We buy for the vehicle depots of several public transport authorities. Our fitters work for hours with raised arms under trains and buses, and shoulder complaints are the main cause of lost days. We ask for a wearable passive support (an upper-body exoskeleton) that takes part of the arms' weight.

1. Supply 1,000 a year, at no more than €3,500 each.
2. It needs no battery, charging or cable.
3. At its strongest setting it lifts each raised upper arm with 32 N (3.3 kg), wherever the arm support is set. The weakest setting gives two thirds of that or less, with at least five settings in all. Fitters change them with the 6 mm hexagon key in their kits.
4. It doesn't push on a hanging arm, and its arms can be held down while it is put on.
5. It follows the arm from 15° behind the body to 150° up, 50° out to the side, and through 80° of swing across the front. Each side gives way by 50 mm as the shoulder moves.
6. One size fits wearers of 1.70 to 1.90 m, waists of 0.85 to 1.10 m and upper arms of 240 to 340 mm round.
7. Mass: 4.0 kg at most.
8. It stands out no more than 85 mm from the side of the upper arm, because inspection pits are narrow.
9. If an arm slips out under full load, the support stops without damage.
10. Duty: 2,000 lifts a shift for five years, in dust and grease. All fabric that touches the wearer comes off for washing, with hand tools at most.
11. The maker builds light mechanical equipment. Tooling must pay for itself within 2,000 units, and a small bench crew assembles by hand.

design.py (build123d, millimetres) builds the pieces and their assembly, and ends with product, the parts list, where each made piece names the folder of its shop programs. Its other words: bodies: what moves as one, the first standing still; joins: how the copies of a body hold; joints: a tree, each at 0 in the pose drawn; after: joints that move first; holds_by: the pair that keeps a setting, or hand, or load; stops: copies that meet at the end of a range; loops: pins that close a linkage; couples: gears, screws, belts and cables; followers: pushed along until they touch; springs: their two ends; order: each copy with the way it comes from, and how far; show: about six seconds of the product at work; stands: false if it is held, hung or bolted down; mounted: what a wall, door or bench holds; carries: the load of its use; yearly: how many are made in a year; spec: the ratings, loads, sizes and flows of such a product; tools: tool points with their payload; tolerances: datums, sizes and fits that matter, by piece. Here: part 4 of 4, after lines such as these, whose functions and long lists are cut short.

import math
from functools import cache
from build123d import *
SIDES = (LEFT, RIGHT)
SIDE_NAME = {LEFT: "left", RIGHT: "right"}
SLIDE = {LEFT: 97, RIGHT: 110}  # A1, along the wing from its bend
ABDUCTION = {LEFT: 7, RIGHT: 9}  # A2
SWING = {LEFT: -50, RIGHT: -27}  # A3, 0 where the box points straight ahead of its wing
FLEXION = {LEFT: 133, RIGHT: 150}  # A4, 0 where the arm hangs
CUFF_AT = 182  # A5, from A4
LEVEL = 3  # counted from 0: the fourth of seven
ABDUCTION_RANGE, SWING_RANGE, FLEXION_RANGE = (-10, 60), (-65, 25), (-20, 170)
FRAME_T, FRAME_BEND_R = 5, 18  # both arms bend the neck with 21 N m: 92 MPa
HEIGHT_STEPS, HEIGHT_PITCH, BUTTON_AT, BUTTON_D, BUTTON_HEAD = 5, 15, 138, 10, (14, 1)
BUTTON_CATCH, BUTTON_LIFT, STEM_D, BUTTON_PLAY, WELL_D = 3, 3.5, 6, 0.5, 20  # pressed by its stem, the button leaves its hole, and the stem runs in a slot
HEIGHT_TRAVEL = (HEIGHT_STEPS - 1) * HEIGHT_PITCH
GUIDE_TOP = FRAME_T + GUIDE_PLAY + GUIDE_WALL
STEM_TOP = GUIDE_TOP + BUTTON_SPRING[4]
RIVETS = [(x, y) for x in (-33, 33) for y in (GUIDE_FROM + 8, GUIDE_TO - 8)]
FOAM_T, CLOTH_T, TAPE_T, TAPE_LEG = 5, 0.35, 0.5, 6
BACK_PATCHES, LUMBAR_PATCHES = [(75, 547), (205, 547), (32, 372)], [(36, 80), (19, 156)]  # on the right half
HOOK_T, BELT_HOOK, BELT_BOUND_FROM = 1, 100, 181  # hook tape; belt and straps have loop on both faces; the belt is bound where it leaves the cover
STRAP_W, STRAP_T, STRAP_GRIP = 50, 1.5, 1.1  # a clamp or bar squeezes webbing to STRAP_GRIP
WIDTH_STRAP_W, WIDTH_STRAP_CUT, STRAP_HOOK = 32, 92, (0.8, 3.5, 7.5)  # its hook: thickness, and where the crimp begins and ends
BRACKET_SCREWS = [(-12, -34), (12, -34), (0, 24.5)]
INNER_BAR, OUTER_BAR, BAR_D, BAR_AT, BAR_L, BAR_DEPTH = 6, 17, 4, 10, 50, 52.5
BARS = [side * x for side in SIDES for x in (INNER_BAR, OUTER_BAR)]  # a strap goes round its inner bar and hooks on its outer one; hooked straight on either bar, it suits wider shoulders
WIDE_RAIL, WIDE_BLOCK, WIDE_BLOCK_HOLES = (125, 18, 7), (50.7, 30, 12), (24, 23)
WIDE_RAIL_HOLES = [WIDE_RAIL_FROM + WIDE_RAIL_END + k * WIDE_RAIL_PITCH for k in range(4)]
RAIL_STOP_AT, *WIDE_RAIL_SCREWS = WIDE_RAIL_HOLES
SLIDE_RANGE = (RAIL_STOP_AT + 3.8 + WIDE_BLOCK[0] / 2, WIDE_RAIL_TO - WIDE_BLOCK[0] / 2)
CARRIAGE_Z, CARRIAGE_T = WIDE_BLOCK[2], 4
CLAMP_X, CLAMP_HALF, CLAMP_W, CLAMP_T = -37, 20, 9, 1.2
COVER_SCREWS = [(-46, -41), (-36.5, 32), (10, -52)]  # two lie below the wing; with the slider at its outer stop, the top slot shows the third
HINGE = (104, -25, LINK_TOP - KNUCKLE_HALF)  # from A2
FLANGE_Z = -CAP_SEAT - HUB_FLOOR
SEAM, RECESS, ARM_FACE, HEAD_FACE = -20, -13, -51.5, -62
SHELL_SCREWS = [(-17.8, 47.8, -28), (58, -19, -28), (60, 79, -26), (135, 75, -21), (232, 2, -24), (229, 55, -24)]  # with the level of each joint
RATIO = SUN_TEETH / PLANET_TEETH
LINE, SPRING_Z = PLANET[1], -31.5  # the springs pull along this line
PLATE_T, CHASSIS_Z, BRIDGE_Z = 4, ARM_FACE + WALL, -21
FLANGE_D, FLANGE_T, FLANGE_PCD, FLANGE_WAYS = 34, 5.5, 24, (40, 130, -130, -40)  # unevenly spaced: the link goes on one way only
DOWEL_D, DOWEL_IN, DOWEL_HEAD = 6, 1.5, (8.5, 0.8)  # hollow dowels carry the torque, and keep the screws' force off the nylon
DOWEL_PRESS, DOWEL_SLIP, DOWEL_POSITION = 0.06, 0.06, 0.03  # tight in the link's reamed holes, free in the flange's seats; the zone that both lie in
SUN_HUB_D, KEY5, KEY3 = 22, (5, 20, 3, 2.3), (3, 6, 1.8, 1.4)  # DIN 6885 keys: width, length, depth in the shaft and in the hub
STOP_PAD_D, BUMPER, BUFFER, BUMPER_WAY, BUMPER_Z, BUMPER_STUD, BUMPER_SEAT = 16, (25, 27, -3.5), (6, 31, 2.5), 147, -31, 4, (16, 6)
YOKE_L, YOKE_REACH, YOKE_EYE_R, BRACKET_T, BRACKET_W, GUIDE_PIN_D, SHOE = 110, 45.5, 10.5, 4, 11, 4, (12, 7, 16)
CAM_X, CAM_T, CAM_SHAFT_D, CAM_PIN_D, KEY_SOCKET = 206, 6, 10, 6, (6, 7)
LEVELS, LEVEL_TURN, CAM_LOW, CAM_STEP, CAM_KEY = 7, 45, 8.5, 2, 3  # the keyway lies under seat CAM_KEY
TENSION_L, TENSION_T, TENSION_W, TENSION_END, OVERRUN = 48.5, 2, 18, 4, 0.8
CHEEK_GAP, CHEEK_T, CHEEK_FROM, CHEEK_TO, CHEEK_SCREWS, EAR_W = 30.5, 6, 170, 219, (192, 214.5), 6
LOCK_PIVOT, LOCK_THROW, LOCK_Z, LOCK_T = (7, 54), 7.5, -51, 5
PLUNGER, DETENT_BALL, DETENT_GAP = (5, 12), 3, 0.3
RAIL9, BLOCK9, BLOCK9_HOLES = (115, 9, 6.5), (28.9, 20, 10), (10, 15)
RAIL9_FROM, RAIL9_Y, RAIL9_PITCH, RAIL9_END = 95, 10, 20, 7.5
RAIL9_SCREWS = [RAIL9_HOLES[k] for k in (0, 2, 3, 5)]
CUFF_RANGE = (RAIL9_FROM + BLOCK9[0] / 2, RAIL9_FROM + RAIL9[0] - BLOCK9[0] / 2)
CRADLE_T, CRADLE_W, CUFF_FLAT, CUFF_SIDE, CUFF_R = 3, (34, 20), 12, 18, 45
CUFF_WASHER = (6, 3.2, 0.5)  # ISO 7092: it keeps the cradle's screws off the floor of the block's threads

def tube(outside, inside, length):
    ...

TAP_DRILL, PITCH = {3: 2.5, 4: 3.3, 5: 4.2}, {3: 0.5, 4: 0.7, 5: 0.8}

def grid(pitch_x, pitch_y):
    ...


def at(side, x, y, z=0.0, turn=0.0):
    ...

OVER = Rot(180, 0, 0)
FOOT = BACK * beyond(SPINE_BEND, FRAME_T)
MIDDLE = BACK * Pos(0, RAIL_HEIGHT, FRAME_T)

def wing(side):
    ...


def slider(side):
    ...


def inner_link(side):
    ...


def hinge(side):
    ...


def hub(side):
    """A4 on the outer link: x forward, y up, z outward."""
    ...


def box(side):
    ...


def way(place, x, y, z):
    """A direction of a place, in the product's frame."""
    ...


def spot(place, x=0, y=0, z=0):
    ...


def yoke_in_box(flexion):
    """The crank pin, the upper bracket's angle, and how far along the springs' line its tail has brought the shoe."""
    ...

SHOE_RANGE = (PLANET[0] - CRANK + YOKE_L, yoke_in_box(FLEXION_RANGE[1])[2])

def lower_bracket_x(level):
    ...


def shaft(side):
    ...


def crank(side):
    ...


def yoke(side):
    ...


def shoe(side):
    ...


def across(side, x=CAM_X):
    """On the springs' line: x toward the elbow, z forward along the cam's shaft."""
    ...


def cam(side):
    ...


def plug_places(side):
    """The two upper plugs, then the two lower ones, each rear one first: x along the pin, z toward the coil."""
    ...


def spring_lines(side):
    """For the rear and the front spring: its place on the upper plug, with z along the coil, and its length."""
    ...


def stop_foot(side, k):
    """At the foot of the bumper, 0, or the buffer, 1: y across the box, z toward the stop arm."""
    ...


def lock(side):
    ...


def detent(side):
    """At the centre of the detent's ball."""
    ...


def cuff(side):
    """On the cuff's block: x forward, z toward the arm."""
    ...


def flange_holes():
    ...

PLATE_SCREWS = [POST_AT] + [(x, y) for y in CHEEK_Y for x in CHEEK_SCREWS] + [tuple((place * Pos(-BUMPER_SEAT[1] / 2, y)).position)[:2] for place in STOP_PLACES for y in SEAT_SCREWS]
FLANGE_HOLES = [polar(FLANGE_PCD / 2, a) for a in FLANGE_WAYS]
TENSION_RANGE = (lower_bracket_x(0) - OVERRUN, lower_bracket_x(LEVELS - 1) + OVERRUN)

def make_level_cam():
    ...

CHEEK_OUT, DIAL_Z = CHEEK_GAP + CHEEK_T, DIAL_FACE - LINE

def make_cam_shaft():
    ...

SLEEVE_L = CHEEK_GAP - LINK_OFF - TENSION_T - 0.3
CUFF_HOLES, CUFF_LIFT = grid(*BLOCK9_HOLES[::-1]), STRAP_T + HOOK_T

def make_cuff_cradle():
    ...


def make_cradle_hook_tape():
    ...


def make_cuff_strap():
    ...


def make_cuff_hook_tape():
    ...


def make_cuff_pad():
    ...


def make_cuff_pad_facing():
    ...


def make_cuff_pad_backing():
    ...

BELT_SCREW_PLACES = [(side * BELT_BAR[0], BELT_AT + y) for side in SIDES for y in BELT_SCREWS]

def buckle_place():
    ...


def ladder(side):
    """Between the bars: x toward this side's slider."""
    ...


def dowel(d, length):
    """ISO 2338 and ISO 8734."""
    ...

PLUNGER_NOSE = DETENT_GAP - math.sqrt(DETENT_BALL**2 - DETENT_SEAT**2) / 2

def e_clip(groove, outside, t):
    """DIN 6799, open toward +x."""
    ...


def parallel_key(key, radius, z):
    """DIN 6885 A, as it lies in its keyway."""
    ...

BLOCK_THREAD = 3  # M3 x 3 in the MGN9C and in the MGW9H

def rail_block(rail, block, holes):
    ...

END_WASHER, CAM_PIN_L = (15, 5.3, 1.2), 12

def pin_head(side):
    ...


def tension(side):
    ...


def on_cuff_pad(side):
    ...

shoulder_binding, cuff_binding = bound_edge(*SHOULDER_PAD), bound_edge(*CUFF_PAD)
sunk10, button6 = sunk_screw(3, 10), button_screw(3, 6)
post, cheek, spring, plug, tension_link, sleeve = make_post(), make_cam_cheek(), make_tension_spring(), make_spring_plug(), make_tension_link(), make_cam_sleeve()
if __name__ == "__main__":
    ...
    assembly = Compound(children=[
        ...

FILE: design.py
        *[tension(s) * Pos(TENSION_L, 0, -CAM_PIN_L / 2) * dowel(CAM_PIN_D, CAM_PIN_L) for s in SIDES],  # Cam pin

        *[cam(s) * make_cam_shaft() for s in SIDES],  # Cam shaft
        *[cam(s) * parallel_key(KEY3, CAM_SHAFT_D / 2, 0) for s in SIDES],  # Cam key
        *[cam(s) * Pos(0, 0, -CAM_T / 2) * make_level_cam() for s in SIDES],  # Level cam
        *[cam(s) * Pos(0, 0, z) * sleeve for s in SIDES for z in (0.15 - CHEEK_GAP, CHEEK_GAP - 0.15 - SLEEVE_L)],  # Cam sleeve
        *[cam(s) * Pos(0, 0, -CHEEK_OUT - 1.12) * e_clip(8, 16, 1) for s in SIDES],  # Cam clip

        *[box(s) * at(s, CUFF_AT, RAIL9_Y, ARM_FACE) * OVER * rail_block(RAIL9, BLOCK9, BLOCK9_HOLES) for s in SIDES],  # Cuff block
        *[cuff(s) * make_cuff_cradle() for s in SIDES],  # Cuff cradle
        *[cuff(s) * Pos(x, y, CRADLE_T) * tube(*CUFF_WASHER) for s in SIDES for x, y in CUFF_HOLES],  # Cuff washer
        *[cuff(s) * Pos(x, y, CRADLE_T + CUFF_WASHER[2]) * button6 for s in SIDES for x, y in CUFF_HOLES],  # Cuff screw
        *[cuff(s) * Pos(0, 0, CRADLE_T) * make_cradle_hook_tape() for s in SIDES],  # Cradle hook tape
        *[cuff(s) * Pos(0, 0, CRADLE_T + HOOK_T) * make_cuff_strap() for s in SIDES],  # Cuff strap
        *[cuff(s) * Pos(CUFF_FLAT, 0, CRADLE_T + 2 * CUFF_R + CUFF_SIDE - HOOK_T) * make_cuff_hook_tape() for s in SIDES],  # Cuff hook tape
        *[on_cuff_pad(s) * make_cuff_pad() for s in SIDES],  # Cuff pad
        *[on_cuff_pad(s) * Pos(0, 0, FOAM_T) * make_cuff_pad_facing() for s in SIDES],  # Cuff pad facing
        *[on_cuff_pad(s) * Pos(0, 0, -CLOTH_T) * make_cuff_pad_backing() for s in SIDES],  # Cuff pad backing
        *[on_cuff_pad(s) * cuff_binding for s in SIDES],  # Cuff pad binding
    ])


# ---------------------------------------------------------------- Product

ALU, ALU_HARD, GEAR_STEEL, NYLON, SHELL = "aluminium 6061-T6", "aluminium 7075-T6", "case-hardening steel 16MnCr5", "PA6-GF30", "PC-ABS"
LINK_GREY, BOX_GREY, CLOTH, PAD, STEEL = "#4a4b58 plastic", "#353743 plastic", "#22212b fabric", "#33333e fabric", "steel"
PADS, CLOTHS = ("Lumbar pad", "Back pad", "Shoulder pad", "Cuff pad"), ("facing", "backing")
MADE = {
    "Lumbar plate": ("ABS", "black plastic"), "Height guide": (NYLON, "black plastic"), "Height button": ("stainless steel 303", "stainless steel"), "Button spring": ("spring steel", STEEL),
    "Belt bar": (ALU, "aluminium"), "Belt hook tape": ("fabric", CLOTH), "Cuff hook tape": ("fabric", CLOTH), "Lumbar seam": ("fabric", CLOTH), "Back strap": ("fabric", CLOTH),
    "Lumbar pad": ("foam", PAD), "Belt": ("fabric", CLOTH), "Lumbar cover": ("fabric", "#17161c fabric"), "Lumbar binding": ("fabric", CLOTH),
    "T-frame": (ALU, "#17161c paint"), "Central bracket": (NYLON, BOX_GREY), "End cap": (NYLON, LINK_GREY), "Back pad": ("foam", PAD),
    "Shoulder strap": ("fabric", CLOTH), "Shoulder pad": ("foam", PAD), "Strap tab": ("fabric", CLOTH), "Chest strap": ("fabric", CLOTH),
    "Lap hook tape": ("fabric", CLOTH), "Cradle hook tape": ("fabric", CLOTH), **{f"{pad} {cloth}": ("fabric", PAD) for pad in PADS for cloth in CLOTHS},
    "Carriage plate": (ALU, "black anodised"), "Pivot stub": (ALU_HARD, "aluminium"),
    "Stop pin": (ALU, "aluminium"), "Retainer": (ALU, "aluminium"), "Strap clamp": ("stainless steel 304", "stainless steel"), "Slider cover": (SHELL, LINK_GREY),
    "Inner link": (NYLON, LINK_GREY), "Hinge pin": ("stainless steel 420", "stainless steel"), "Outer link": (NYLON, LINK_GREY), "Hub cap": (NYLON, LINK_GREY),
    "Shoulder shaft": (ALU_HARD, "aluminium"), "Shoulder gear": (GEAR_STEEL, STEEL), "Lock disc": (ALU_HARD, "aluminium"),
    "Inner shell": (SHELL, BOX_GREY), "Outer shell": (SHELL, BOX_GREY), "Chassis plate": (ALU, "aluminium"), "Gear bridge": (ALU, "aluminium"), "Post": (ALU, "aluminium"),
    "Cam cheek": (ALU, "aluminium"), "Lock lever": (ALU_HARD, "aluminium"), "Spring gear": (GEAR_STEEL, STEEL), "Crank web": (ALU_HARD, "aluminium"), "Crank journal": ("steel C45", STEEL), "Guide shoe": ("acetal (POM)", "white plastic"),
    "Flange dowel": ("stainless steel 303", "stainless steel"), "Stop arm": (ALU_HARD, "aluminium"), "Bumper seat": (ALU, "aluminium"), "Lock pin": ("alloy steel 42CrMo4", STEEL),
    "Crank pin": ("bearing steel 100Cr6", STEEL), "Needle sleeve": ("steel C45", STEEL), "Spring plug": (ALU_HARD, "aluminium"),
    "Upper bracket": (ALU_HARD, "aluminium"), "Tension spring": ("spring steel", STEEL), "Lower bracket": (ALU_HARD, "aluminium"),
    "Tension link": (ALU_HARD, "aluminium"), "Cam shaft": (ALU_HARD, "black anodised"), "Level cam": (GEAR_STEEL, STEEL), "Cam sleeve": ("acetal (POM)", "black plastic"),
    "Cuff cradle": ("aluminium 5052-H32", "black anodised"), "Cuff strap": ("fabric", CLOTH), "Cuff pad": ("foam", PAD),
}
HANDED = ("Belt", "Belt binding", "Lumbar binding", "Back strap", "Shoulder strap", "Width strap", "Carriage plate", "Slider cover", "Inner link", "Outer link", "Inner shell", "Outer shell", "Chassis plate", "Gear bridge")

STANDARD = {  # the machine screws carry a nylon locking patch
    "Guide rivet": "RIVET 4x4", "Button screw": "ISO7380 M4x8", "Belt screw": "ISO7380 M3x8", "Bracket screw": "ISO4762 M3x12", "Rail screw": "ISO10642 M4x10", "Rail stop": "ISO7380 M4x6",
    "End cap screw": "ISO4762 M3x8", "Carriage screw": "ISO10642 M3x10", "Stop screw": "ISO10642 M4x12", "Retainer screw": "ISO10642 M4x10", "Clamp screw": "ISO7380 M3x6", "Cover screw": "TAPPING 2.9x13",
    "Hinge clip": "DIN6799 5", "Flange screw": "ISO7380 M4x10", "Cap screw": "ISO7380 M3x12", "End screw": "ISO7380 M5x12", "Shell screw": "TAPPING 2.9x9.5", "Shell tie screw": "ISO7380 M3x6",
    "Chassis screw": "ISO10642 M3x10", "Bridge screw": "ISO10642 M3x10", "Plug pin": "ISO2338 4x12", "Cuff rail screw": "ISO4762 M3x10",
    "Pivot bearing inner": "BEARING 6805", "Pivot bearing outer": "BEARING 6805", "Cam clip": "DIN6799 8", "Cuff screw": "ISO7380 M3x6",
}
BLACK_SCREWS = ("Bracket screw", "End cap screw", "Cap screw", "Shell screw", "Shell tie screw")


def tapped_thread(d, start, end):
    return {"male": False, "d": d, "pitch": PITCH[d], "from": list(start), "to": list(end)}


def block_threads(block, holes):
    return [tapped_thread(3, (x, y, block[2]), (x, y, block[2] - BLOCK_THREAD)) for x, y in grid(*holes)]


def unit(name, grams, material="steel", finish="steel", **more):
    return {"bought": name, "grams": grams, "material": material, "finish": finish, **more}


def tape(metres, width=20):
    return unit(f"binding tape {width} mm, {metres} m", round(0.18 * width * metres, 1), "fabric", PAD)


WIDE_GUIDE, GUIDE9 = "linear guide MGW9H, rail 125 mm tapped M4 from below", "linear guide MGN9C, rail 115 mm"
PLUNGER_M5 = "ball plunger M5x12, ball 3, 8 to 14 N, with locking patch"
F6902, F698 = "flanged ball bearing F6902-2RS 15x28x7", "flanged ball bearing F698-2RS 8x19x6"
STUD = [{"male": True, "d": BUMPER_STUD, "pitch": PITCH[BUMPER_STUD], "from": [0, 0, 0], "to": [0, 0, -BUMPER_SEAT[1]]}]
UNITS = {
    "Shoulder rail": unit(WIDE_GUIDE, 114, threads=[tapped_thread(4, (x, 0, 0), (x, 0, WIDE_RAIL[2])) for x in WIDE_RAIL_HOLES]),
    "Shoulder block": unit(WIDE_GUIDE, 57, threads=block_threads(WIDE_BLOCK, WIDE_BLOCK_HOLES)),
    "Cuff rail": unit(GUIDE9, 44), "Cuff block": unit(GUIDE9, 16, threads=block_threads(BLOCK9, BLOCK9_HOLES)),
    "Main bearing inner": unit(F6902, 6), "Main bearing outer": unit(F6902, 12), "Crank bearing inner": unit(F698, 2.5), "Crank bearing outer": unit(F698, 5.5),
    "Needle bearing": unit("drawn cup needle bearing HK0808 8x12x8", 2.7),
    "Detent plunger": unit(PLUNGER_M5, 1, threads=[{"male": True, "d": PLUNGER[0], "pitch": PITCH[PLUNGER[0]], "from": [0, 0, PLUNGER_NOSE + PLUNGER[1]], "to": [0, 0, PLUNGER_NOSE]}]), "Detent ball": unit(PLUNGER_M5, 0.1),
    "Bumper": unit("polyurethane bumper 16x25, 90 Shore A, stud M4x6", 7.7, "TPU", "black rubber", threads=STUD),
    "Buffer": unit("polyurethane bumper 16x6, 90 Shore A, stud M4x6", 3.1, "TPU", "black rubber", threads=STUD),
    "Hinge bush": unit("plain bush 6x8x10, PTFE lined", 1.6),
    "Gear key": unit("parallel key DIN 6885 A 5x5x20", 3.7), "Cam key": unit("parallel key DIN 6885 A 3x3x6", 0.4),
    "Shim": unit("shim ring DIN 988 15x21x0.5", 0.7), "End washer": unit("washer DIN 9021 M5", 1.4), "Lock washer": unit("thrust washer 8x14x0.75, acetal", 0.1, "acetal (POM)", "black plastic"),
    "Cam pin": unit("hardened dowel pin ISO 8734 6x12", 2.7), "Guide pin": unit("hardened dowel pin ISO 8734 4x20", 2),
    "Bridge dowel": unit("hardened dowel pin ISO 8734 4x32", 3.1),
    "Ladder bar": unit("grooved pin ISO 8740 4x50", 4.9, finish="blackened steel"),
    "Lumbar pad binding": tape(0.96), "Back pad binding": tape(1.52), "Window binding": tape(0.27), "Shoulder pad binding": tape(0.91), "Cuff pad binding": tape(0.6),
    "Belt binding left": tape(1.15, 15), "Belt binding right": tape(0.88, 15), "Hook patch": unit("self-adhesive hook tape 15x40", 0.4, "fabric", CLOTH),
    **{f"Width strap {word}": unit(f"woven elastic webbing 32 mm, 20 N at double length, cut to {WIDTH_STRAP_CUT} mm", 2.5, "rubber", "#33303d fabric") for word in SIDE_NAME.values()},
    "Chest buckle": unit("side-release buckle 20 mm, adjustable at both ends", 7, "acetal (POM)", "black plastic"),
    "Strap hook": unit("crimp-on webbing hook 32 mm", 5, "stainless steel 304", "stainless steel"), "Button washer": unit("washer DIN 9021 M4", 0.8), "Cuff washer": unit("washer ISO 7092 M3", 0.1),
}
PIECES = {name: {"folder": name.lower().replace(" ", "_").replace("-", "_"), "material": material, "finish": finish}
          for kind, (material, finish) in MADE.items() for name in ([f"{kind} {word}" for word in SIDE_NAME.values()] if kind in HANDED else [kind])}
PIECES |= {name: {"bought": size} | ({"finish": "blackened steel"} if name in BLACK_SCREWS else {}) for name, size in STANDARD.items()} | UNITS

# How many copies of a piece each side has, where that isn't one
PER_SIDE = {"Lap hook tape": 2, "Ladder bar": 2, "Belt screw": 2, "Rail screw": len(WIDE_RAIL_SCREWS), "End cap screw": 2, "Carriage screw": 4, "Pivot bearing inner": 2, "Pivot bearing outer": 2, "Clamp screw": 2, "Cover screw": len(COVER_SCREWS), "Hinge bush": 2, "Flange screw": 4,
            "Flange dowel": 4, "Spring plug": 4, "Plug pin": 4, "Main bearing inner": 2, "Main bearing outer": 2, "Crank bearing inner": 2, "Crank bearing outer": 2, "Shell screw": len(SHELL_SCREWS), "Bumper seat": 2, "Shim": 2, "Cam cheek": 2,
            "Chassis screw": len(PLATE_SCREWS), "Bridge screw": len(PLATE_SCREWS), "Cuff rail screw": len(RAIL9_SCREWS), "Tension spring": 2, "Tension link": 2,
            "Crank pin": 2, "Cam sleeve": 2, "Cuff washer": 4, "Cuff screw": 4}


def of(side, *names):
    """The copies of these pieces on one side; (name, k, ...) picks some of a piece's copies."""
    copies = []
    for name in names:
        name, *picks = (name,) if isinstance(name, str) else name
        count = PER_SIDE.get(name, 1)
        if name in HANDED:
            copies.append(f"{name} {SIDE_NAME[side]}-1")
        else:
            copies += [f"{name}-{SIDES.index(side) * count + k + 1}" for k in picks or range(count)]
    return copies


def numbered(name, count):
    return [f"{name}-{k + 1}" for k in range(count)]


def named(side, word):
    return f"{word} {SIDE_NAME[side]}"


def each_side(function):
    return [item for side in SIDES for item in function(side)]


def layers(pad):
    """The pieces of a pad."""
    return [pad, *(f"{pad} {word}" for word in (*CLOTHS, "binding"))]


def pad_copies(pad, n=1):
    return [f"{name}-{n}" for name in layers(pad)]


PADS_WORN = [("Lumbar pad", 1), ("Back pad", 1), *((pad, n) for pad in ("Shoulder pad", "Cuff pad") for n in (1, 2))]
HOOK_PATCHES = numbered("Hook patch", 2 * len(BACK_PATCHES + LUMBAR_PATCHES))
FRAME_PATCHES, PLATE_PATCHES = HOOK_PATCHES[:2 * len(BACK_PATCHES)], HOOK_PATCHES[2 * len(BACK_PATCHES):]
SPRING_END = ("Spring plug", "Plug pin")


def side_bodies(s):
    bodies = {
        "slider": ("Shoulder block", "Carriage plate", "Carriage screw", "Pivot stub", "Stop pin", "Stop screw", "Pivot bearing inner", "Retainer", "Retainer screw", "Strap clamp", "Clamp screw", "Slider cover", "Cover screw"),
        "inner link": ("Inner link", "Pivot bearing outer", "Hinge pin", "Hinge clip"),
        "outer link": ("Outer link", "Hinge bush", "Flange dowel", "Flange screw", "Hub cap", "Cap screw", "Shoulder shaft", "Gear key", "Shoulder gear", "Stop arm", "Shim", "Main bearing inner", "Lock disc", "End washer", "End screw"),
        "box": ("Inner shell", "Outer shell", "Shell screw", "Shell tie screw", "Chassis plate", "Gear bridge", "Main bearing outer", "Crank bearing outer", "Post", "Cam cheek", "Chassis screw", "Bridge screw",
                "Bumper seat", "Bumper", "Buffer", "Bridge dowel", "Lock washer", "Lock pin", "Detent plunger", "Cuff rail", "Cuff rail screw", "Tension spring"),  # the springs hang between yoke and anchor, inside the box
        "lock lever": ("Lock lever",),
        "detent ball": ("Detent ball",),
        "crank": ("Spring gear", "Crank pin", "Crank web", "Crank journal", "Crank bearing inner"),
        "shoe": ("Guide shoe",),
        "yoke": ("Upper bracket", "Needle sleeve", "Needle bearing", "Guide pin", *((name, 0, 1) for name in SPRING_END)),
        "spring anchor": ("Lower bracket", "Tension link", "Cam pin", *((name, 2, 3) for name in SPRING_END)),
        "cam": ("Cam shaft", "Cam key", "Level cam", "Cam sleeve", "Cam clip"),
        "cuff": ("Cuff block", "Cuff cradle", "Cradle hook tape", "Cuff strap", "Cuff hook tape", "Cuff washer", "Cuff screw", *layers("Cuff pad")),
    }
    return [(named(s, body), of(s, *names)) for body, names in bodies.items()]


HOOKED = "glue"


def pad_joins():
    """Each cloth is laminated to its foam, and stitched into the binding; patches of hook tape hold the two large pads."""
    joins = [["Window binding-1", f"Back pad {cloth}-1", "sew"] for cloth in CLOTHS]
    for foam, *cloths, binding in (pad_copies(*pad) for pad in PADS_WORN):
        joins += [[cloth, other, how] for cloth in cloths for other, how in ((foam, "glue"), (binding, "sew"))]
    for patches, plate, pad in ((FRAME_PATCHES, "T-frame-1", "Back pad"), (PLATE_PATCHES, "Lumbar plate-1", "Lumbar pad")):
        joins += [[patch, other, how] for patch in patches for other, how in ((plate, "glue"), (f"{pad} backing-1", HOOKED))]
    return joins


def side_joins(s):
    pairs = [("Pivot bearing outer", "Inner link", "press"), ("Hinge bush", "Outer link", "press"), ("Flange dowel", "Outer link", "press"),
             (("Main bearing outer", 0), "Chassis plate", "press"), (("Main bearing outer", 1), "Gear bridge", "press"), (("Crank bearing outer", 0), "Chassis plate", "press"), (("Crank bearing outer", 1), "Gear bridge", "press"),
             (("Crank bearing inner", 0), "Spring gear", "press"), ("Crank journal", "Crank web", "press"), ("Crank pin", "Spring gear", "press"), ("Crank pin", "Crank web", "press"),
             ("Bridge dowel", "Chassis plate", "press"), ("Lock pin", "Chassis plate", "press"), ("Guide pin", "Upper bracket", "press"), ("Needle sleeve", "Upper bracket", "press"), ("Needle bearing", "Needle sleeve", "press"),
             ("Tension link", "Cam pin", "press"), (("Plug pin", 0, 1), "Upper bracket", "press"), (("Plug pin", 2, 3), "Lower bracket", "press"), *((("Plug pin", k), ("Spring plug", k), "press") for k in range(4)),
             ("Shoulder pad binding", "Shoulder strap", "sew"), (("Lap hook tape", 0), "Back strap", "sew"), (("Lap hook tape", 1), "Shoulder strap", "sew"),
             ("Strap tab", "Shoulder strap", "sew"), ("Chest strap", "Shoulder strap", "sew"), ("Cuff hook tape", "Cuff strap", "sew"),
             ("Strap hook", "Width strap", "crimp"), ("Strap hook", ("Ladder bar", 1), "linked"),
             ("Belt binding", "Belt", "sew"), ("Cuff pad binding", "Cuff strap", "sew"), ("Cradle hook tape", "Cuff cradle", "glue"), ("Cuff strap", "Cradle hook tape", HOOKED)]
    joins = [[a, *of(s, b), how] for first, b, how in pairs for a in of(s, first)]
    shared = [("Ladder bar", "Central bracket-1", "press"), ("Back strap", "T-frame-1", "tie"), ("Shoulder strap", "T-frame-1", "tie"),  # "tie": the webbing is wound round a bar, and closed on itself by its hook tape or locked by the buckle's lip
              ("Chest strap", "Chest buckle-1", "tie"), ("Belt", "Lumbar cover-1", "sew"), ("Lumbar binding", "Lumbar cover-1", "sew"), ("Lumbar seam", "Lumbar cover-1", "sew")]
    return joins + [[a, b, how] for first, b, how in shared for a in of(s, first)]


def about(limits, now):
    return [limit - now for limit in limits]


def side_joints(s):
    def joint(name, kind, on, moves, place, axis, **more):
        return {"name": named(s, name), "type": kind, "on": on if on == "frame" else named(s, on), "moves": named(s, moves), "at": spot(place), "axis": way(place, *axis), **more}

    return [
        joint("slide", "slide", "frame", "slider", slider(s), (1, 0, 0), range=about(SLIDE_RANGE, SLIDE[s]), holds_by="hand"),
        joint("abduction", "hinge", "slider", "inner link", slider(s) * Pos(0, 0, HINGE[2]), (0, 0, s), range=about(ABDUCTION_RANGE, ABDUCTION[s]), holds_by="posed"),  # free: the wearer's arm carries it
        joint("swing", "hinge", "inner link", "outer link", hinge(s), (0, 1, 0), range=about(SWING_RANGE, SWING[s]), holds_by="hand"),
        joint("flexion", "hinge", "outer link", "box", hub(s) * Pos(0, 0, SPRING_Z), (0, 0, s), range=about(FLEXION_RANGE, FLEXION[s]), holds_by="hand"),
        joint("cuff", "slide", "box", "cuff", box(s) * at(s, CUFF_AT, RAIL9_Y, ARM_FACE - RAIL9[2]), (1, 0, 0), range=about(CUFF_RANGE, CUFF_AT), holds_by="hand"),
        joint("crank", "hinge", "box", "crank", crank(s) * Pos(0, 0, SPRING_Z), (0, 0, s)),
        joint("yoke", "hinge", "crank", "yoke", yoke(s), (0, 0, s)),
        joint("shoe", "slide", "box", "shoe", shoe(s) * Pos(0, 0, PLATE_T / 2), (1, 0, 0), range=about(SHOE_RANGE, yoke_in_box(FLEXION[s])[2])),
        joint("level", "hinge", "box", "cam", across(s), (0, 0, -1), range=[-LEVEL_TURN * LEVEL, LEVEL_TURN * (LEVELS - 1 - LEVEL)], holds_by=of(s, "Cam pin", "Level cam")),
        joint("tension", "slide", "box", "spring anchor", tension(s), (1, 0, 0), range=about(TENSION_RANGE, lower_bracket_x(LEVEL))),
        joint("lock", "hinge", "box", "lock lever", lock(s), (0, 0, s), range=[-LOCK_THROW, 0], after={named(s, "flexion"): -FLEXION[s]}, holds_by=of(s, "Detent ball", "Lock lever")),
        joint("detent", "slide", "box", "detent ball", detent(s), (0, 0, 1), range=[-0.1, 0.7]),
    ]


def side_stops(s):
    ends = {"slide": (("Shoulder block", "Rail stop"), ("Shoulder block", "End cap")), "abduction": (("Inner link", "Stop pin"),) * 2, "swing": (("Outer link", "Inner link"),) * 2,
            "flexion": (("Stop arm", "Buffer"), ("Stop arm", "Bumper")), "cuff": (("Cuff block", "Inner shell"),) * 2, "level": (("Level cam", "Cam pin"),) * 2,
            "tension": ((("Tension link", 0), "Cam shaft"), ("Lower bracket", ("Cam cheek", 0))), "lock": (("Lock lever", "Lock disc"), ("Lock lever", "Inner shell"))}
    ranges = {joint["name"]: joint.get("range") for joint in side_joints(s)}
    return [{"joint": named(s, name), "at": end, "between": of(s, *pair)} for name, pairs in ends.items() for end, pair in zip(ranges[named(s, name)], pairs)]


def side_springs(s):
    springs = [{"copy": copy, "from": [named(s, "yoke"), spot(place)], "to": [named(s, "spring anchor"), spot(place, 0, 0, length)]} for copy, (place, length) in zip(of(s, "Tension spring"), spring_lines(s))]
    return springs + [{"copy": of(s, "Width strap")[0], "from": ["frame", spot(ladder(s), INNER_BAR, 0, BAR_AT)], "to": [named(s, "slider"), spot(slider(s), CLAMP_X, 0, CARRIAGE_Z - STRAP_T / 2)]}]


def put(copies, place=None, x=0, y=0, z=0, travel=40):
    """A step of the order: these copies come along a direction of a place."""
    return {"put": copies} | ({"from": way(place, x, y, z), "travel": travel} if place else {})


def group(name, *steps):
    return {"group": name, "steps": list(steps)}


def laid(copies, how="opened"):
    """A step for cloth, which is sewn flat and takes its shape when it is fitted."""
    return {"put": copies, "in_place": how}


def pad_steps(pad, n=1):
    foam, facing, backing, binding = pad_copies(pad, n)
    return [put([foam]), laid([facing]), laid([backing]), laid([binding], "wound")]


def works_order(s):
    """The torque generator, between its chassis plate and its bridge."""
    # The springs' lower plugs are pinned last, at the lowest level and with the crank at its upper stop, where they are stretched least; they go in as drawn here
    b, c, plugs = box(s), cam(s), plug_places(s)
    return [
        *(group(named(s, f"spring {k + 1}"), put(of(s, ("Tension spring", k))), *(put(of(s, ("Spring plug", n)), plugs[n], z=-1) for n in (k, k + 2))) for k in (0, 1)),
        group(named(s, "yoke"), put(of(s, "Upper bracket")), put(of(s, "Needle sleeve", "Guide pin"), b, z=-1), put(of(s, "Needle bearing"), b, z=1),
              *(put(["@" + named(s, f"spring {k + 1}")], plugs[k], z=1) for k in (0, 1)), *(put(of(s, ("Plug pin", k)), plugs[k], x=1) for k in (0, 1))),
        group(named(s, "crank"), put(of(s, "Spring gear")), put(of(s, "Crank pin"), b, z=1), put(["@" + named(s, "yoke")], b, z=1), put(of(s, "Crank web"), b, z=1), put(of(s, "Crank journal"), b, z=1)),
        group(named(s, "anchor"), put(of(s, "Lower bracket")), put(of(s, ("Tension link", 0)), c, z=-1, travel=50), put(of(s, "Level cam"), c, z=1),
              put(of(s, ("Tension link", 1)), c, z=1, travel=50), put(of(s, "Cam pin"), c, z=1)),
        group(named(s, "cam"), put(of(s, "Cam shaft")), *(put(of(s, (name, 1)), c, z=-1, travel=90) for name in ("Cam cheek", "Cam sleeve")), put(of(s, "Cam key"), c, x=1),
              put(["@" + named(s, "anchor")], c, z=-1, travel=90), *(put(of(s, (name, 0)), c, z=-1) for name in ("Cam sleeve", "Cam cheek")), put(of(s, "Cam clip"), c, x=-1)),
        *(group(named(s, name.lower()), put(of(s, ("Bumper seat", k))), put(of(s, name), stop_foot(s, k), z=1)) for k, name in enumerate(("Bumper", "Buffer"))),
        group(named(s, "bridge"), put(of(s, "Gear bridge")), *(put(of(s, (f"{kind} bearing outer", 1), (f"{kind} bearing inner", 1)), b, z=-1) for kind in ("Main", "Crank")),
              put(of(s, "Shoulder shaft"), b, z=1, travel=60), put(of(s, ("Shim", 1)), b, z=-1), put(of(s, "Gear key"), shaft(s), x=1), put(of(s, "Stop arm"), b, z=-1), put(of(s, "Shoulder gear"), b, z=-1)),
        group(named(s, "lock"), put(of(s, "Lock pin")), put(of(s, "Lock lever"), b, z=1), put(of(s, "Lock washer"), b, z=1)),
        group(named(s, "works"), put(of(s, "Chassis plate")), *(put(of(s, (f"{kind} bearing outer", 0), (f"{kind} bearing inner", 0)), b, z=1) for kind in ("Main", "Crank")),
              put(["@" + named(s, "lock")], b, z=-1), put(of(s, "Detent plunger", "Detent ball"), b, z=1), put(of(s, "Bridge dowel", "Guide shoe"), b, z=1),
              put(["@" + named(s, "crank")], b, z=1), put(["@" + named(s, "cam")], b, x=1, travel=90), *(put(of(s, ("Plug pin", k)), plugs[k], x=1) for k in (2, 3)),
              put(of(s, "Post"), b, z=1), *(put(["@" + named(s, name)], b, z=1) for name in ("bumper", "buffer")), put(of(s, "Chassis screw"), b, z=-1), put(["@" + named(s, "bridge")], b, z=1, travel=60), put(of(s, "Bridge screw"), b, z=1),
              *(put(of(s, name), b, z=-1) for name in (("Shim", 0), "Lock disc", "End washer", "End screw"))),
    ]


def arm_order(s):
    """The works go into the shells, and are pushed over so that the lock lever enters its slot; the cuff and the outer link go on."""
    b = box(s)
    return [
        group(named(s, "outer link"), put(of(s, "Outer link")), put(of(s, ("Hinge bush", 0)), pin_head(s), z=-1), put(of(s, ("Hinge bush", 1)), pin_head(s), z=1)),
        group(named(s, "cuff"), *pad_steps("Cuff pad", SIDES.index(s) + 1), *(laid(of(s, name)) for name in ("Cuff strap", "Cuff hook tape"))),
        group(named(s, "arm"), put(of(s, "Inner shell")), {"put": ["@" + named(s, "works")], "path": [way(b, 6.5, -3.5 * s, 0.2), way(b, 0, 0, 70)]}, put(of(s, "Shell tie screw"), b, z=-1),
              put(of(s, "Cuff rail", "Cuff block"), b, z=-1), put(of(s, "Cuff rail screw"), b, z=-1), put(of(s, "Outer shell"), b, z=1), put(of(s, "Shell screw"), b, z=-1),
              put(["@" + named(s, "outer link")], b, z=1, travel=90), *(put(of(s, name), b, z=1) for name in ("Flange dowel", "Flange screw", "Hub cap", "Cap screw")),
              put(of(s, "Cuff cradle"), b, z=-1), *(put(of(s, name), b, z=-1, travel=20) for name in ("Cuff washer", "Cuff screw")), laid(of(s, "Cradle hook tape")), laid(["@" + named(s, "cuff")])),
    ]


def slider_order(s):
    p = slider(s)
    return [
        group(named(s, "carriage"), put(of(s, "Carriage plate")), put(of(s, "Stop pin"), p, z=1), *(put(of(s, name), p, z=-1) for name in ("Stop screw", "Width strap", "Strap clamp", "Clamp screw"))),
        group(named(s, "inner link"), put(of(s, "Inner link")), *(put(of(s, ("Pivot bearing outer", k), ("Pivot bearing inner", k)), p, z=2 * k - 1) for k in (0, 1))),
        group(named(s, "slider"), put(of(s, "Shoulder rail", "Shoulder block")), put(of(s, "Rail stop"), p, z=1), put(["@" + named(s, "carriage")], p, z=1), *(put(of(s, name), p, z=1) for name in ("Pivot stub", "Carriage screw")),
              put(["@" + named(s, "inner link")], p, z=1), *(put(of(s, name), p, z=1) for name in ("Retainer", "Retainer screw", "Slider cover")), put(of(s, "Cover screw"), p, z=-1)),
    ]


def wing_order(s):
    return [put(of(s, "End cap"), wing(s), z=1), put(of(s, "End cap screw"), wing(s), z=1), put(["@" + named(s, "slider")], wing(s), z=1), put(of(s, "Rail screw"), wing(s), z=-1),
            {"put": of(s, "Strap hook"), "path": [way(ladder(s), 6.2, 0, 0), way(MIDDLE, 0, 0, 20)]}]


def hinge_order(s):
    return [put(["@" + named(s, "arm")], inner_link(s), x=1, travel=60), put(of(s, "Hinge pin"), pin_head(s), z=1, travel=60), put(of(s, "Hinge clip"), pin_head(s), x=-1)]


def harness_order(s):
    """The straps are sewn on the bench, and threaded through the frame's slots when they are done."""
    return [
        group(named(s, "back strap"), put(of(s, "Back strap")), laid(of(s, ("Lap hook tape", 0)))),
        group(named(s, "shoulder strap"), *pad_steps("Shoulder pad", SIDES.index(s) + 1), *(laid(of(s, name)) for name in ("Shoulder strap", "Strap tab", "Chest strap", ("Lap hook tape", 1)))),
    ]


ORDER = [
    *each_side(works_order), *each_side(arm_order), *each_side(slider_order), *each_side(harness_order),
    group("lumbar pad", *pad_steps("Lumbar pad")), group("back pad", *pad_steps("Back pad"), laid(["Window binding-1"], "wound")),
    group("ladder", put(["Central bracket-1"]), put(numbered("Ladder bar", len(BARS)), MIDDLE, y=1, travel=60)),
    group("belt", put(["Lumbar cover-1"]), *(put(of(s, name), FOOT, z=1) for name in ("Lumbar binding", "Lumbar seam") for s in SIDES), put(["Belt right-1"], FOOT, y=-1, travel=200),
          put(["Belt hook tape-1"], FOOT, z=1), put(["Belt left-1"], FOOT, y=-1, travel=200), *(laid(of(s, "Belt binding"), "wound") for s in SIDES)),
    put(["T-frame-1"]), put(["Lumbar plate-1"], FOOT, z=-1), put(["Height guide-1"], FOOT, z=1), put(numbered("Guide rivet", len(RIVETS)), FOOT, z=1),
    put(["Height button-1"], FOOT, z=-1), *(put([f"Button {name}-1"], FOOT, z=1) for name in ("spring", "washer", "screw")),
    put(["@ladder"], MIDDLE, z=1), put(numbered("Bracket screw", len(BRACKET_SCREWS)), MIDDLE, z=1), *each_side(wing_order), *each_side(hinge_order),
    put(["@belt"], FOOT, y=-1, travel=220), put(numbered("Belt bar", 2), FOOT, y=-1, travel=170), put(numbered("Belt screw", len(BELT_SCREW_PLACES)), FOOT, z=-1),
    put(PLATE_PATCHES, FOOT, z=-1), put(FRAME_PATCHES, MIDDLE, z=-1), put(["Chest buckle-1"], buckle_place(), z=1),
    *(laid(["@" + named(s, name)], "threaded") for s in SIDES for name in ("shoulder strap", "back strap")),
    put(["@lumbar pad"], FOOT, z=-1), put(["@back pad"], MIDDLE, z=-1),
]

HEIGHT_RANGE = [-HEIGHT_TRAVEL / 2, HEIGHT_TRAVEL / 2]
ARM_NEWTONS = 32


def arms(flexion, swing, abduction=0, slide=112):
    pose = (("flexion", flexion, FLEXION), ("swing", swing, SWING), ("abduction", abduction, ABDUCTION), ("slide", slide, SLIDE))
    return {named(s, joint): value - now[s] for s in SIDES for joint, value, now in pose}


def dowel_pattern(places, into):
    """The four dowel holes in the face where link and flange meet: each piece has them cut in one set-up on the mill, and gauged from the first."""
    skins = [[round(x + DOWEL_D / 2, 3), round(y, 3), FLANGE_Z + into * (DOWEL_IN - 0.5)] for x, y in places]
    return {"datums": [[FLANGE_PCD / 4, 0, FLANGE_Z], skins[0]], "features": [{"at": skin, "size": "H8", "position": DOWEL_POSITION} for skin in skins]}


product = {
    "name": "Passive upper-body exoskeleton",
    "yearly": 1000,
    "pieces": PIECES,
    "bodies": {
        "belt": ["Lumbar plate-1", "Height guide-1", *numbered("Guide rivet", len(RIVETS)), "Button spring-1", *pad_copies("Lumbar pad"), *PLATE_PATCHES, "Lumbar cover-1", "Belt hook tape-1",
                 *each_side(lambda s: of(s, "Belt", "Belt binding", "Belt bar", "Belt screw", "Lumbar binding", "Lumbar seam"))],
        "height button": ["Height button-1", "Button washer-1", "Button screw-1"],
        "frame": ["T-frame-1", "Central bracket-1", *numbered("Bracket screw", len(BRACKET_SCREWS)), *pad_copies("Back pad"), "Window binding-1", *FRAME_PATCHES, "Chest buckle-1",
                  *each_side(lambda s: of(s, "Ladder bar", "Shoulder rail", "Rail screw", "Rail stop", "End cap", "End cap screw", "Back strap", "Shoulder strap", "Lap hook tape", *layers("Shoulder pad"), "Strap tab", "Chest strap", "Width strap", "Strap hook"))],
        **dict(each_side(side_bodies)),
    },
    "joins": [["Belt hook tape-1", "Belt right-1", "sew"], *pad_joins(), *each_side(side_joins)],
    "joints": [{"name": "trunk height", "type": "slide", "on": "belt", "moves": "frame", "at": spot(FOOT, 0, BUTTON_AT, FRAME_T / 2), "axis": way(FOOT, 0, 1, 0), "range": HEIGHT_RANGE,
                "after": {"height latch": BUTTON_LIFT}, "holds_by": ["Height button-1", "T-frame-1"]},
               {"name": "height latch", "type": "slide", "on": "belt", "moves": "height button", "at": spot(FOOT, 0, BUTTON_AT), "axis": way(FOOT, 0, 0, -1), "range": [0, BUTTON_LIFT]}, *each_side(side_joints)],
    "stops": [*({"joint": "trunk height", "at": end, "between": ["T-frame-1", "Height guide-1"]} for end in HEIGHT_RANGE),
              {"joint": "height latch", "at": 0, "between": ["Height button-1", "Lumbar plate-1"]}, {"joint": "height latch", "at": BUTTON_LIFT, "between": ["Button washer-1", "Height guide-1"]}, *each_side(side_stops)],
    "couples": [{"follows": named(s, "crank"), "drive": named(s, "flexion"), "ratio": RATIO, "between": of(s, "Spring gear", "Shoulder gear")} for s in SIDES],
    "loops": [{"between": [named(s, "yoke"), named(s, "shoe")], "at": spot(shoe(s), 0, 0, SHOE[2] / 2), "axis": way(box(s), 0, 0, 1)} for s in SIDES],
    "followers": [{"joint": named(s, joint), "between": of(s, *pair), "toward": -1} for s in SIDES for joint, pair in (("tension", ("Cam pin", "Level cam")), ("detent", ("Detent ball", "Lock lever")))],
    "springs": [{"copy": "Button spring-1", "from": ["belt", spot(FOOT, 0, BUTTON_AT, GUIDE_TOP)], "to": ["height button", spot(FOOT, 0, BUTTON_AT, STEM_TOP)]}, *each_side(side_springs)],
    "order": ORDER,
    "tools": [{"on": of(s, "Cuff cradle")[0], "at": spot(cuff(s), 0, 0, CRADLE_T + CUFF_R + CUFF_SIDE / 2), "payload_kg": round(ARM_NEWTONS / 9.81, 1)} for s in SIDES],  # no tool: the share of the arm that a cuff lifts
    "carries": [{"on": of(s, "Cuff cradle"), "newtons": ARM_NEWTONS} for s in SIDES],
    "show": [{"move": arms(5, -15, 0, 124), "seconds": 1.5}, {"move": arms(90, -25, 10, 115), "seconds": 1.2}, {"move": arms(100, -15, 35, 92) | {named(s, "cuff"): -30 for s in SIDES}, "seconds": 1.2},
             {"move": arms(160, -35, 15, 105) | {named(s, "cuff"): 0 for s in SIDES}, "seconds": 1.2}, {"move": {joint: 0 for joint in arms(0, 0)}, "seconds": 1}],
    "tolerances": {"Shoulder shaft": dowel_pattern(FLANGE_HOLES, -1), **{f"Outer link {SIDE_NAME[s]}": dowel_pattern([(x, s * y) for x, y in flange_holes()], 1) for s in SIDES}},
    "stands": False,
    "mounted": ["Lumbar plate-1"],  # it is worn: the belt holds this plate to the hips, and the straps hold the frame to the back
    "spec": {"grams": 4000},
}
